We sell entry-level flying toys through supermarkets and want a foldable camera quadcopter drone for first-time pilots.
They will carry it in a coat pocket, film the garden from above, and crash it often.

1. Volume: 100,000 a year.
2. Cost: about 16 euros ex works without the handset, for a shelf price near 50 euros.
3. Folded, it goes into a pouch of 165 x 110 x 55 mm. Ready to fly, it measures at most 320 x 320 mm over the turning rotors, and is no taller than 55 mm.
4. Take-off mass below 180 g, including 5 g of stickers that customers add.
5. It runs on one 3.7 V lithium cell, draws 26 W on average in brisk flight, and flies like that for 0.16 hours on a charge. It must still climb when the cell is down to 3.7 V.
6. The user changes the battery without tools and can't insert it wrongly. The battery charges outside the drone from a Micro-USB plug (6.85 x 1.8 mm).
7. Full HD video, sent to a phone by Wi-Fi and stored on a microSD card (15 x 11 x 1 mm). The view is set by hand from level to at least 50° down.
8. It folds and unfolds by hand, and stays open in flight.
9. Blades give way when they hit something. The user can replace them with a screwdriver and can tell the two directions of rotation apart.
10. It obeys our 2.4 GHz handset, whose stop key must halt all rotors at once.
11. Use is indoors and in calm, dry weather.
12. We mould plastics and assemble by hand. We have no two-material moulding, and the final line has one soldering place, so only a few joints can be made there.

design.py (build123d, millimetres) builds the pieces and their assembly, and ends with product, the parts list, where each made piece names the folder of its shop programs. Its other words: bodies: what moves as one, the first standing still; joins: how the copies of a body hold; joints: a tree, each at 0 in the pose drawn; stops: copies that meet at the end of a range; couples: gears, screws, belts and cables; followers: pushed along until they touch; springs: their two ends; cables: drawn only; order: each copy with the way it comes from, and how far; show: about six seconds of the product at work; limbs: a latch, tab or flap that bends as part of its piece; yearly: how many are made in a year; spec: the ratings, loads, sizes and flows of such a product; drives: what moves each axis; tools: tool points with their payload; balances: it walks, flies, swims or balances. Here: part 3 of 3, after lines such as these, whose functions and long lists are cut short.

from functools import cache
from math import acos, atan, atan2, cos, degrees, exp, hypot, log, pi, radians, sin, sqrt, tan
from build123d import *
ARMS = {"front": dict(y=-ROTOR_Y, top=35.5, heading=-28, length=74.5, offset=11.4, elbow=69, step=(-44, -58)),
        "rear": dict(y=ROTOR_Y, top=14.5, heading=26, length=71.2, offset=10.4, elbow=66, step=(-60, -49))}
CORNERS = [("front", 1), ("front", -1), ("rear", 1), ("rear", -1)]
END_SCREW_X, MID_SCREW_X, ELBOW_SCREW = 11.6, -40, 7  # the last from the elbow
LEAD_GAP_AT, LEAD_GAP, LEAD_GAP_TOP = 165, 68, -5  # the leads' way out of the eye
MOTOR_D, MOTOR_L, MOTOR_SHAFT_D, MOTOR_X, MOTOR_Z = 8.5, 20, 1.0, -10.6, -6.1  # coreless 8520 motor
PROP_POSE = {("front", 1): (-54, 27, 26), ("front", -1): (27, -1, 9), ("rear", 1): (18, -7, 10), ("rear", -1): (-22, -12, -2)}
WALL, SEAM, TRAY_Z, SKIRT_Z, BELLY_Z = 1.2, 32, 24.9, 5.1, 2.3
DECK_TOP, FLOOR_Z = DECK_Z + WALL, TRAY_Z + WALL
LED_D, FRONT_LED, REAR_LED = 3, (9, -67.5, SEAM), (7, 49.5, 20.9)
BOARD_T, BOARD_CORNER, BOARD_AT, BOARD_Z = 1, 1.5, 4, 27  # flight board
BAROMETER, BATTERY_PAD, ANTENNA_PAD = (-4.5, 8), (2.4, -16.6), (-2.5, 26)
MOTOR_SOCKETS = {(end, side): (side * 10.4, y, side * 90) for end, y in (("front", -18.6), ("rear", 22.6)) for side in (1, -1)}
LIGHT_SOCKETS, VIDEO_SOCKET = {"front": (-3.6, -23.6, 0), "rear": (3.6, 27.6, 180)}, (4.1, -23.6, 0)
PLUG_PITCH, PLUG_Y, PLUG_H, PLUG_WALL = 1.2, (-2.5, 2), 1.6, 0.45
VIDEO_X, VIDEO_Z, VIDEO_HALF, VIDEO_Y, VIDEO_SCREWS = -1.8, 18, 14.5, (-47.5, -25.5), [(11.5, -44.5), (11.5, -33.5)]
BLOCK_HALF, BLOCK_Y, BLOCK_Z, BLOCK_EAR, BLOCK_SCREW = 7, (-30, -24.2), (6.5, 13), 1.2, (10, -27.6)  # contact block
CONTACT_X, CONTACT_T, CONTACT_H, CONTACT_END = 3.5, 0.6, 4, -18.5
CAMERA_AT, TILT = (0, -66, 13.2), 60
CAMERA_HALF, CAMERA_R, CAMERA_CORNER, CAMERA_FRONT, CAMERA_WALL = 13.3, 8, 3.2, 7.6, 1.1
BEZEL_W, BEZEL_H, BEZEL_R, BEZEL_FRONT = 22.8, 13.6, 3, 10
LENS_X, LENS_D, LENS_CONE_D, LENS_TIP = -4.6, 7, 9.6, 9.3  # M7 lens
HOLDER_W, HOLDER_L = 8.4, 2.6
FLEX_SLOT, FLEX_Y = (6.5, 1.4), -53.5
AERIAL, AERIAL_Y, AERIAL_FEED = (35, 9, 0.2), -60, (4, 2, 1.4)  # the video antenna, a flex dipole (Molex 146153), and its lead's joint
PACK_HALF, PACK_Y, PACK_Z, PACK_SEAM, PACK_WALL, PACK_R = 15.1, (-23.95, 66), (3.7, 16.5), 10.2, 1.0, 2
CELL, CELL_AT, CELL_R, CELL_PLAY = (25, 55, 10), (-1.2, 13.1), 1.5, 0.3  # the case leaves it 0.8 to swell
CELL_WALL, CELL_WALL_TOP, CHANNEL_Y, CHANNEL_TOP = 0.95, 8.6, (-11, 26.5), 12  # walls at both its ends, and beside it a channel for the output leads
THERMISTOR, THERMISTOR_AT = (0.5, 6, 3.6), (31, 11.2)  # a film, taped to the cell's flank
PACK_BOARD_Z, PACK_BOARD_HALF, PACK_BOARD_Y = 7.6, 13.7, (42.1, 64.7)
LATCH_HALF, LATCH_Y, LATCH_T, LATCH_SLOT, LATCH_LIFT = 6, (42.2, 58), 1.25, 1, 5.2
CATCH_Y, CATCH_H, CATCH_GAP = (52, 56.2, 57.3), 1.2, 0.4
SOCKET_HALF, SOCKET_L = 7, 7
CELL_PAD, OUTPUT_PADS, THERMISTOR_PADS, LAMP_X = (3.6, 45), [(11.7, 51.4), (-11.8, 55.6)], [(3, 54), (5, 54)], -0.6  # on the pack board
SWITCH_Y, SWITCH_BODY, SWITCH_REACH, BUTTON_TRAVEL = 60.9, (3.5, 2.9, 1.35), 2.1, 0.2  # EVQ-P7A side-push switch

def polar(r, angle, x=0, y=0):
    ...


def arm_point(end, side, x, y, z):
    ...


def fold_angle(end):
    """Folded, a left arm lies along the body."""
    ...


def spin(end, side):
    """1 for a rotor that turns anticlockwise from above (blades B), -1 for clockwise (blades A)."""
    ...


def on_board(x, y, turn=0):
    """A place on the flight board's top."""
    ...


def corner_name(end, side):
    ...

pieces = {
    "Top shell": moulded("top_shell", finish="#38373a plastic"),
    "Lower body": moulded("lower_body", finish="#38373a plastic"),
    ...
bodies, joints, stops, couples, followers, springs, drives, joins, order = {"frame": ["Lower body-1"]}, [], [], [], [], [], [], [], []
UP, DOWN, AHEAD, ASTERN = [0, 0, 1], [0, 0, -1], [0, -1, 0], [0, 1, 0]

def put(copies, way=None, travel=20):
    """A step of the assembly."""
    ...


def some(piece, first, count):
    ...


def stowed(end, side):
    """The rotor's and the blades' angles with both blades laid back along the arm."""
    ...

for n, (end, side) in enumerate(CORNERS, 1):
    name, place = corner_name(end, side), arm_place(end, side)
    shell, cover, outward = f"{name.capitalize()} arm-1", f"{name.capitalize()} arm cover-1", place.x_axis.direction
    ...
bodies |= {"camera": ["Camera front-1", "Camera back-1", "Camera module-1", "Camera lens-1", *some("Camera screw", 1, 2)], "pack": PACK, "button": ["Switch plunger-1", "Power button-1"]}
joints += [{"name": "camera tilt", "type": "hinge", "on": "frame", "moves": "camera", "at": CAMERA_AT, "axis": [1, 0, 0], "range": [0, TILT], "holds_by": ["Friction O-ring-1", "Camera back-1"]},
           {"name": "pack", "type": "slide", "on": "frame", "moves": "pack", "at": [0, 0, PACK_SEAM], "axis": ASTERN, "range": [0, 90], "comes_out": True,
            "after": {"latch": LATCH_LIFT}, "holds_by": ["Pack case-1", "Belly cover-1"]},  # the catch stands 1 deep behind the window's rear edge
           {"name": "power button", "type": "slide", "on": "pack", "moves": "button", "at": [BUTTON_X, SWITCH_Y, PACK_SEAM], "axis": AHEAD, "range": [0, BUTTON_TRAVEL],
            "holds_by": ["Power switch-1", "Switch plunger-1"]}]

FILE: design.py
stops += [{"joint": "camera tilt", "at": 0, "between": ["Camera front-1", "Camera bracket-1"]}, {"joint": "camera tilt", "at": TILT, "between": ["Camera back-1", "Camera bracket-1"]},
          {"joint": "pack", "at": 0, "between": ["Pack case-1", "Lower body-1"]},
          *({"joint": "power button", "at": at, "between": ["Switch plunger-1", "Power switch-1"]} for at in (0, BUTTON_TRAVEL))]
LIGHTS = [*some("Blue LED", 1, 2), *some("Red LED", 1, 2)]
SOCKETS, PLUGS = ([*some(f"Motor {half}", 1, 4), *some(f"Light {half}", 1, 2), f"Video {half}-1"] for half in ("socket", "plug"))
# The cell, its thermistor, the video antenna and the barometer's foam stick on by adhesive tape
joins += [*([light, "Lower body-1", "glue"] for light in LIGHTS), ["Video antenna-1", "Lower body-1", "glue"], ["Barometer foam-1", "Flight board-1", "glue"], ["Battery cell-1", "Pack case-1", "glue"],
          ["Cell thermistor-1", "Battery cell-1", "glue"], ["Power switch-1", "Pack board-1", "solder"],
          *([socket, "Flight board-1", "solder"] for socket in SOCKETS), *([plug, socket, "snap"] for plug, socket in zip(PLUGS, SOCKETS)),
          ["Camera lens-1", "Camera module-1", "glue"]]  # the module is bought with its lens cemented in
# The pack's leads and the wire antenna are soldered on the bench, the contact block's two leads from above once the flight board is in; the steps list the pieces only
order += [{"group": "bracket", "steps": [put("Camera bracket-1"), put("Friction O-ring-1", [-1, 0, 0], 5), put("Friction O-ring-2", [1, 0, 0], 5)]},
          {"group": "camera", "steps": [put("Camera front-1"), put(["Camera module-1", "Camera lens-1"], ASTERN), put("@bracket", ASTERN), put("Camera back-1", ASTERN),
                                        put(some("Camera screw", 1, 2), ASTERN)]},
          {"group": "pack board", "steps": [put("Pack board-1"), put(["Power switch-1", "Switch plunger-1"], UP)]},
          {"group": "flight board", "steps": [put("Flight board-1"), put(SOCKETS, UP)]},
          {"group": "cell", "steps": [put("Battery cell-1"), put("Cell thermistor-1", [1, 0, 0], 5)]},
          {"group": "pack", "steps": [put("Pack case-1"), put("Pack socket-1", UP), put("@cell", UP), put("@pack board", UP), put("Power button-1", UP),
                                      put("Pack lid-1", UP), put(some("Pack screw", 1, 4), DOWN)]},
          put("Lower body-1"), put("@camera", DOWN, 35), put(some("Bracket screw", 1, 2), UP), put("Contact block-1", UP, 35), put(some("Block screw", 1, 2), UP, 35),
          put("Belly cover-1", DOWN), put(some("Belly screw", 1, 4), DOWN), put("Video module-1", UP, 25), put(some("Video screw", 1, 2), UP, 25), put([*LIGHTS, "Video antenna-1"], UP),
          *(put(f"@{corner_name(*c)} arm", UP, 50) for c in CORNERS), put(some("Hinge detent ring", 1, 4), UP), put(some("Detent spring", 1, 4), UP),
          put("@flight board", UP), put(some("Board screw", 1, 4), UP), put(PLUGS, UP),
          put("Barometer foam-1", UP), put("Nose grille-1", UP), put("Tail lens-1", UP), put("Top shell-1", UP, 50),
          put([*some("Hinge screw", 1, 4), *some("Shell screw", 1, 3)], DOWN, 40),
          *(put(f"@{corner_name(*c)} propeller", UP) for c in CORNERS), put(some("Hub screw, thread lock", 1, 4), UP), put("@pack", ASTERN, 95)]


def cable(d, colour, *stations):
    """A lead through (body, point) stations; a station without a direction takes that of its neighbours."""
    points, through = [Vector(s[1]) for s in stations], []
    for k, (body, _, *way) in enumerate(stations):
        mean = sum(((b - a).normalized() for a, b in zip(points[max(k - 1, 0):k + 1], points[max(k, 1):k + 2])), Vector())
        through.append([body, points[k], (Vector(way[0]) if way else mean).normalized()])
    return {"d": d, "finish": f"{colour} plastic", "through": through}


def at_plug(socket, poles, k):
    """The station at which lead k enters a plug."""
    place = on_board(*socket)
    return "frame", (place * Pos((k - (poles - 1) / 2) * PLUG_PITCH, PLUG_Y[0], PLUG_H / 2 + 0.1)).position, place.y_axis.direction


def motor_lead(end, side, k):
    """28 AWG, from the motor's brush cap along the arm and round the eye's tube, then through a free loop to its plug, plus to pin 1. The loop has 10 mm or more to spare with the arm folded."""
    a, arm, high, low = ARMS[end], corner_name(end, side) + " arm", -4.5 - 0.9 * k, LEAD_GAP_TOP - 0.8 - 0.9 * k
    elbow, eye = (-a["elbow"], 0), (-a["length"], a["offset"])
    way = degrees(atan2(eye[1], eye[0] - elbow[0]))
    beside = polar(4.12, way + 90, *eye)
    inside = [((MOTOR_X - MOTOR_L, -1.5), high, 180), ((MID_SCREW_X + 2, -2.8), high, 180), ((elbow[0] + 2, -2.8), high, 180), (polar(-9, way, *beside), low, way + 5),
              (polar(-3, way, *beside), low, way), (polar(3.9, way, *beside), low, way)]
    origin = arm_point(end, side, 0, 0, 0)
    stations = [(arm, arm_point(end, side, *at, z), arm_point(end, side, *polar(1, angle), 0) - origin) for at, z, angle in inside]
    x, y = MOTOR_SOCKETS[end, 1][0] - PLUG_Y[0], BOARD_AT + MOTOR_SOCKETS[end, 1][1] + (k - 0.5) * PLUG_PITCH * side
    if end == "front":  # it coils once over the video module
        loop = [((14.5, -27.5, 31.6 - k), (-1, 0, 0.2)), ((8, -32.5, 33 - k), (-0.6, -1, 0.2)), ((3, -32.5, 35.5 - k), (-0.3, 1, 0.4)), ((8, -25.5, 38.5 - k), (1, 0.4, 0)),
                ((x + 3.5 + k, y - 5, 33.5), (0.3, 0.8, -0.8))]
    else:  # it climbs between tunnel and skirt, and loops over the deck
        loop = [((18.5, 33.3 - 0.8 * k, 11.6), (-0.3, 0.15, 1)), ((17.4, 35 - k, 17.5), (-0.1, 0.5, 1)), ((14.6, 43 + k, 23.5 - k), (-0.2, 1, 0.5)), ((13.6, 47 + k, 29), UP),
                ((15, 41.5, 34 + k), (0.2, -1, 0)), ((x + 3.2 + k, y + 4.5, 30.6), (0, -1, -0.4))]
    stations += [("frame", (side * p[0], *p[1:]), (side * w[0], *w[1:])) for p, w in loop]
    stations.append(at_plug(MOTOR_SOCKETS[end, side], 2, k))
    return cable(0.7, (("white", "black"), ("red", "blue"))[spin(end, side) > 0][k], *stations)


def light_lead(end, side, k):
    (x, y, z), way = (FRONT_LED, 1) if end == "front" else (REAR_LED, -1)
    plug = at_plug(LIGHT_SOCKETS[end], 4, (2 if side * way > 0 else 0) + (k if side * way > 0 else 1 - k))
    return cable(0.6, ("black", "red")[k], ("frame", (side * (x + 2.5 * k - 1.25), y + 4 * way, z), (0, way, 0)), plug)

def supply_leads(side, colour):
    """One pole in thin-walled 20 AWG: cell to pack board, pack board to socket by the channel beside the cell, contact block to flight board."""
    board, (cell_x, cell_y), (out_x, out_y) = PACK_BOARD_Z + BOARD_T, CELL_PAD, OUTPUT_PADS[side < 0]
    edge, level, socket_y = PACK_HALF - PACK_WALL - 0.8, PACK_SEAM + 0.3 - 0.7 * side, PACK_Y[0] + 6.8
    start = [((edge, out_y - 5, board + 3.8), AHEAD)] if side > 0 else [((out_x + 4.5, out_y + 0.5, board + 5), (1, 0.1, 0)), ((edge - 5, out_y + 1, board + 5), (1, 0, 0)), ((edge - 0.2, out_y - 5, board + 4.9), AHEAD), ((edge, out_y - 10, board + 4.8), AHEAD)]
    run = [((edge, CHANNEL_Y[1] + 10, level), AHEAD), ((edge, socket_y + 4.2, level), AHEAD), ((edge - 4.2, socket_y, level), (-1, 0, 0)), ((SOCKET_HALF, socket_y, level), (-1, 0, 0))]
    return [cable(1.3, colour, ("pack", (side * cell_x, CELL_AT[1] + CELL[1] / 2, board + 4.1), ASTERN), ("pack", (side * cell_x, cell_y, board), DOWN)),
            cable(1.3, colour, ("pack", (out_x, out_y, board), UP), *(("pack", *station) for station in start + run)),
            cable(1.3, colour, ("frame", (side * CONTACT_X, BLOCK_Y[1] - 1.5, BLOCK_Z[1]), UP), ("frame", (side * CONTACT_X, CONTACT_END - 1, DECK_TOP + 2.5), (0, 1, 0.2)),
                  ("frame", (side * BATTERY_PAD[0], BOARD_AT + BATTERY_PAD[1], BOARD_Z), UP))]


def thermistor_lead(k):
    x, (y, z), (pad_x, pad_y) = CELL_AT[0] + CELL[0] / 2 + THERMISTOR[0] / 2, THERMISTOR_AT, THERMISTOR_PADS[k]
    return cable(0.4, "yellow", ("pack", (x, y + THERMISTOR[1] / 2, z + 0.8 - 1.6 * k), ASTERN), ("pack", (x, CELL_AT[1] + CELL[1] / 2 + 0.2, z + 0.8 - 1.6 * k), ASTERN),
                 ("pack", (pad_x + 3, 45.5 - k / 2, z + 0.8 - k), (-0.7, 1, 0)), ("pack", (pad_x, pad_y - 3, z + 0.6), ASTERN), ("pack", (pad_x, pad_y, PACK_BOARD_Z + BOARD_T), DOWN))


# Rails and loads, none of it shown:
#   cell, 3.7 V 1.2 Ah 25 C -> pack board (15 A fuse, protection, power switch; charged from Micro-USB, 5 V, as the thermistor on the cell allows) -> socket -> contact block -> flight board,
#     5.2 A in hover, 7 A in brisk flight, 7.6 A at full throttle (9.1 A on a full cell); the protection opens at 20 A or more
#   VBAT, 3.7 V: four motors, 1.4 A each in hover and 2.2 A at peak, each with a plug and two leads through its arm, a low-side MOSFET, a flyback diode and a shunt;
#     the controller holds each motor under 3 A, and stops all four when one is blocked for 0.3 s. Every socket has plus on pin 1; the motors' hands set the rotors' directions.
#   VBAT: video module, 0.33 A, three leads (plus, serial, ground) on one plug; it feeds the camera through the flex, and its antenna through a coaxial lead
#   VBAT: two blue and two red lights, 10 mA each, two leads each and a plug for each pair, switched by one MOSFET
#   +3V0, from the flight board's regulator, 40 mA: controller, inertial sensor, barometer, 2.4 GHz radio with its wire antenna
#   The stop key is on the handset: the controller drops all four gates. The pack's button cuts the whole supply.
cables = [*(motor_lead(*c, k) for c in CORNERS for k in (0, 1)), *(light_lead(*c, k) for c in CORNERS for k in (0, 1)), *supply_leads(1, "red"), *supply_leads(-1, "black"),
          thermistor_lead(0), thermistor_lead(1),
          *(cable(0.6, colour, ("frame", (VIDEO_X + 4 + (k - 1) * PLUG_PITCH, VIDEO_Y[1] - 3.5, VIDEO_Z + BOARD_T + 3), UP), at_plug(VIDEO_SOCKET, 3, k)) for k, colour in enumerate(("red", "yellow", "black"))),
          cable(0.3, "black", ("camera", (LENS_X, CAMERA_AT[1] + HOLDER_L, CAMERA_AT[2]), ASTERN), ("camera", (LENS_X, CAMERA_AT[1] + CAMERA_R + 0.5, CAMERA_AT[2]), ASTERN),
                ("frame", (LENS_X, FLEX_Y, TRAY_Z), UP), ("frame", (LENS_X, FLEX_Y + 3.6, FLOOR_Z + 3), ASTERN), ("frame", (LENS_X, VIDEO_Y[0] + 1.3, VIDEO_Z + BOARD_T + 2), DOWN)),
          cable(0.8, "grey", ("frame", (AERIAL_FEED[0] / 2, AERIAL_Y, FLOOR_Z + 0.8), (1, 0, 0)), ("frame", (AERIAL_FEED[0] / 2 + 4, AERIAL_Y + 4, FLOOR_Z + 1.5), ASTERN),
                ("frame", (VIDEO_X + 7, -48, FLOOR_Z + 2), (-0.2, 1, 0)), ("frame", (VIDEO_X + 6, -43.5, VIDEO_Z + BOARD_T), DOWN)),
          cable(0.7, "white", ("frame", on_board(*ANTENNA_PAD).position, UP), ("frame", (ANTENNA_PAD[0] - 1, BOARD_AT + ANTENNA_PAD[1] + 5, SEAM + 1), ASTERN), ("frame", (-9, 56, SEAM + 1), (-0.3, 1, 0)))]

RUN_UP = {f"{corner_name(*c)} rotor": 2160 for c in CORNERS}
STOWED = {joint: angle + RUN_UP.get(joint, 0) for c in CORNERS for joint, angle in stowed(*c).items()}
folds = {end: {f"{corner_name(end, side)} fold": abs(fold_angle(end)) for side in (1, -1)} for end in ARMS}
SPREAD = {f"{corner_name(*c)} blade {k}": -PROP_POSE[c][k] for c in CORNERS for k in (1, 2)}
show = [{"light": True, "seconds": 0.2}, {"move": SPREAD, "seconds": 0.3}, {"move": {**RUN_UP, "camera tilt": TILT}, "seconds": 2.4, "steady": True}, {"move": {**STOWED, "camera tilt": 0}, "seconds": 1},
        {"move": folds["rear"], "seconds": 1.1}, {"move": folds["front"], "seconds": 1.1}]
product = {
    "name": "Folding camera quadcopter drone",
    "yearly": 100000,
    "pieces": pieces, "bodies": bodies, "joins": joins, "joints": joints, "stops": stops, "couples": couples, "followers": followers, "springs": springs, "drives": drives, "order": order,
    "limbs": [{"name": "latch", "of": "Pack case-1", "box": [[-LATCH_HALF - 0.3, LATCH_Y[0], PACK_Z[0] - CATCH_H - 0.2], [LATCH_HALF + 0.3, LATCH_Y[1] + 0.3, PACK_Z[0] + LATCH_T + 0.2]],
               "at": [0, LATCH_Y[0], PACK_Z[0] + LATCH_T / 2], "axis": [1, 0, 0], "range": [0, LATCH_LIFT]}],
    "tools": [{"on": "Camera front-1", "at": [LENS_X, CAMERA_AT[1] - BEZEL_FRONT, CAMERA_AT[2]], "payload_kg": 0.005}],
    "balances": True,
    "cables": cables, "show": show,
    "spec": {"grams": 155, "size": [285, 279, 46], "volts": 3.7, "watts": 26, "run_hours": 0.16},
}
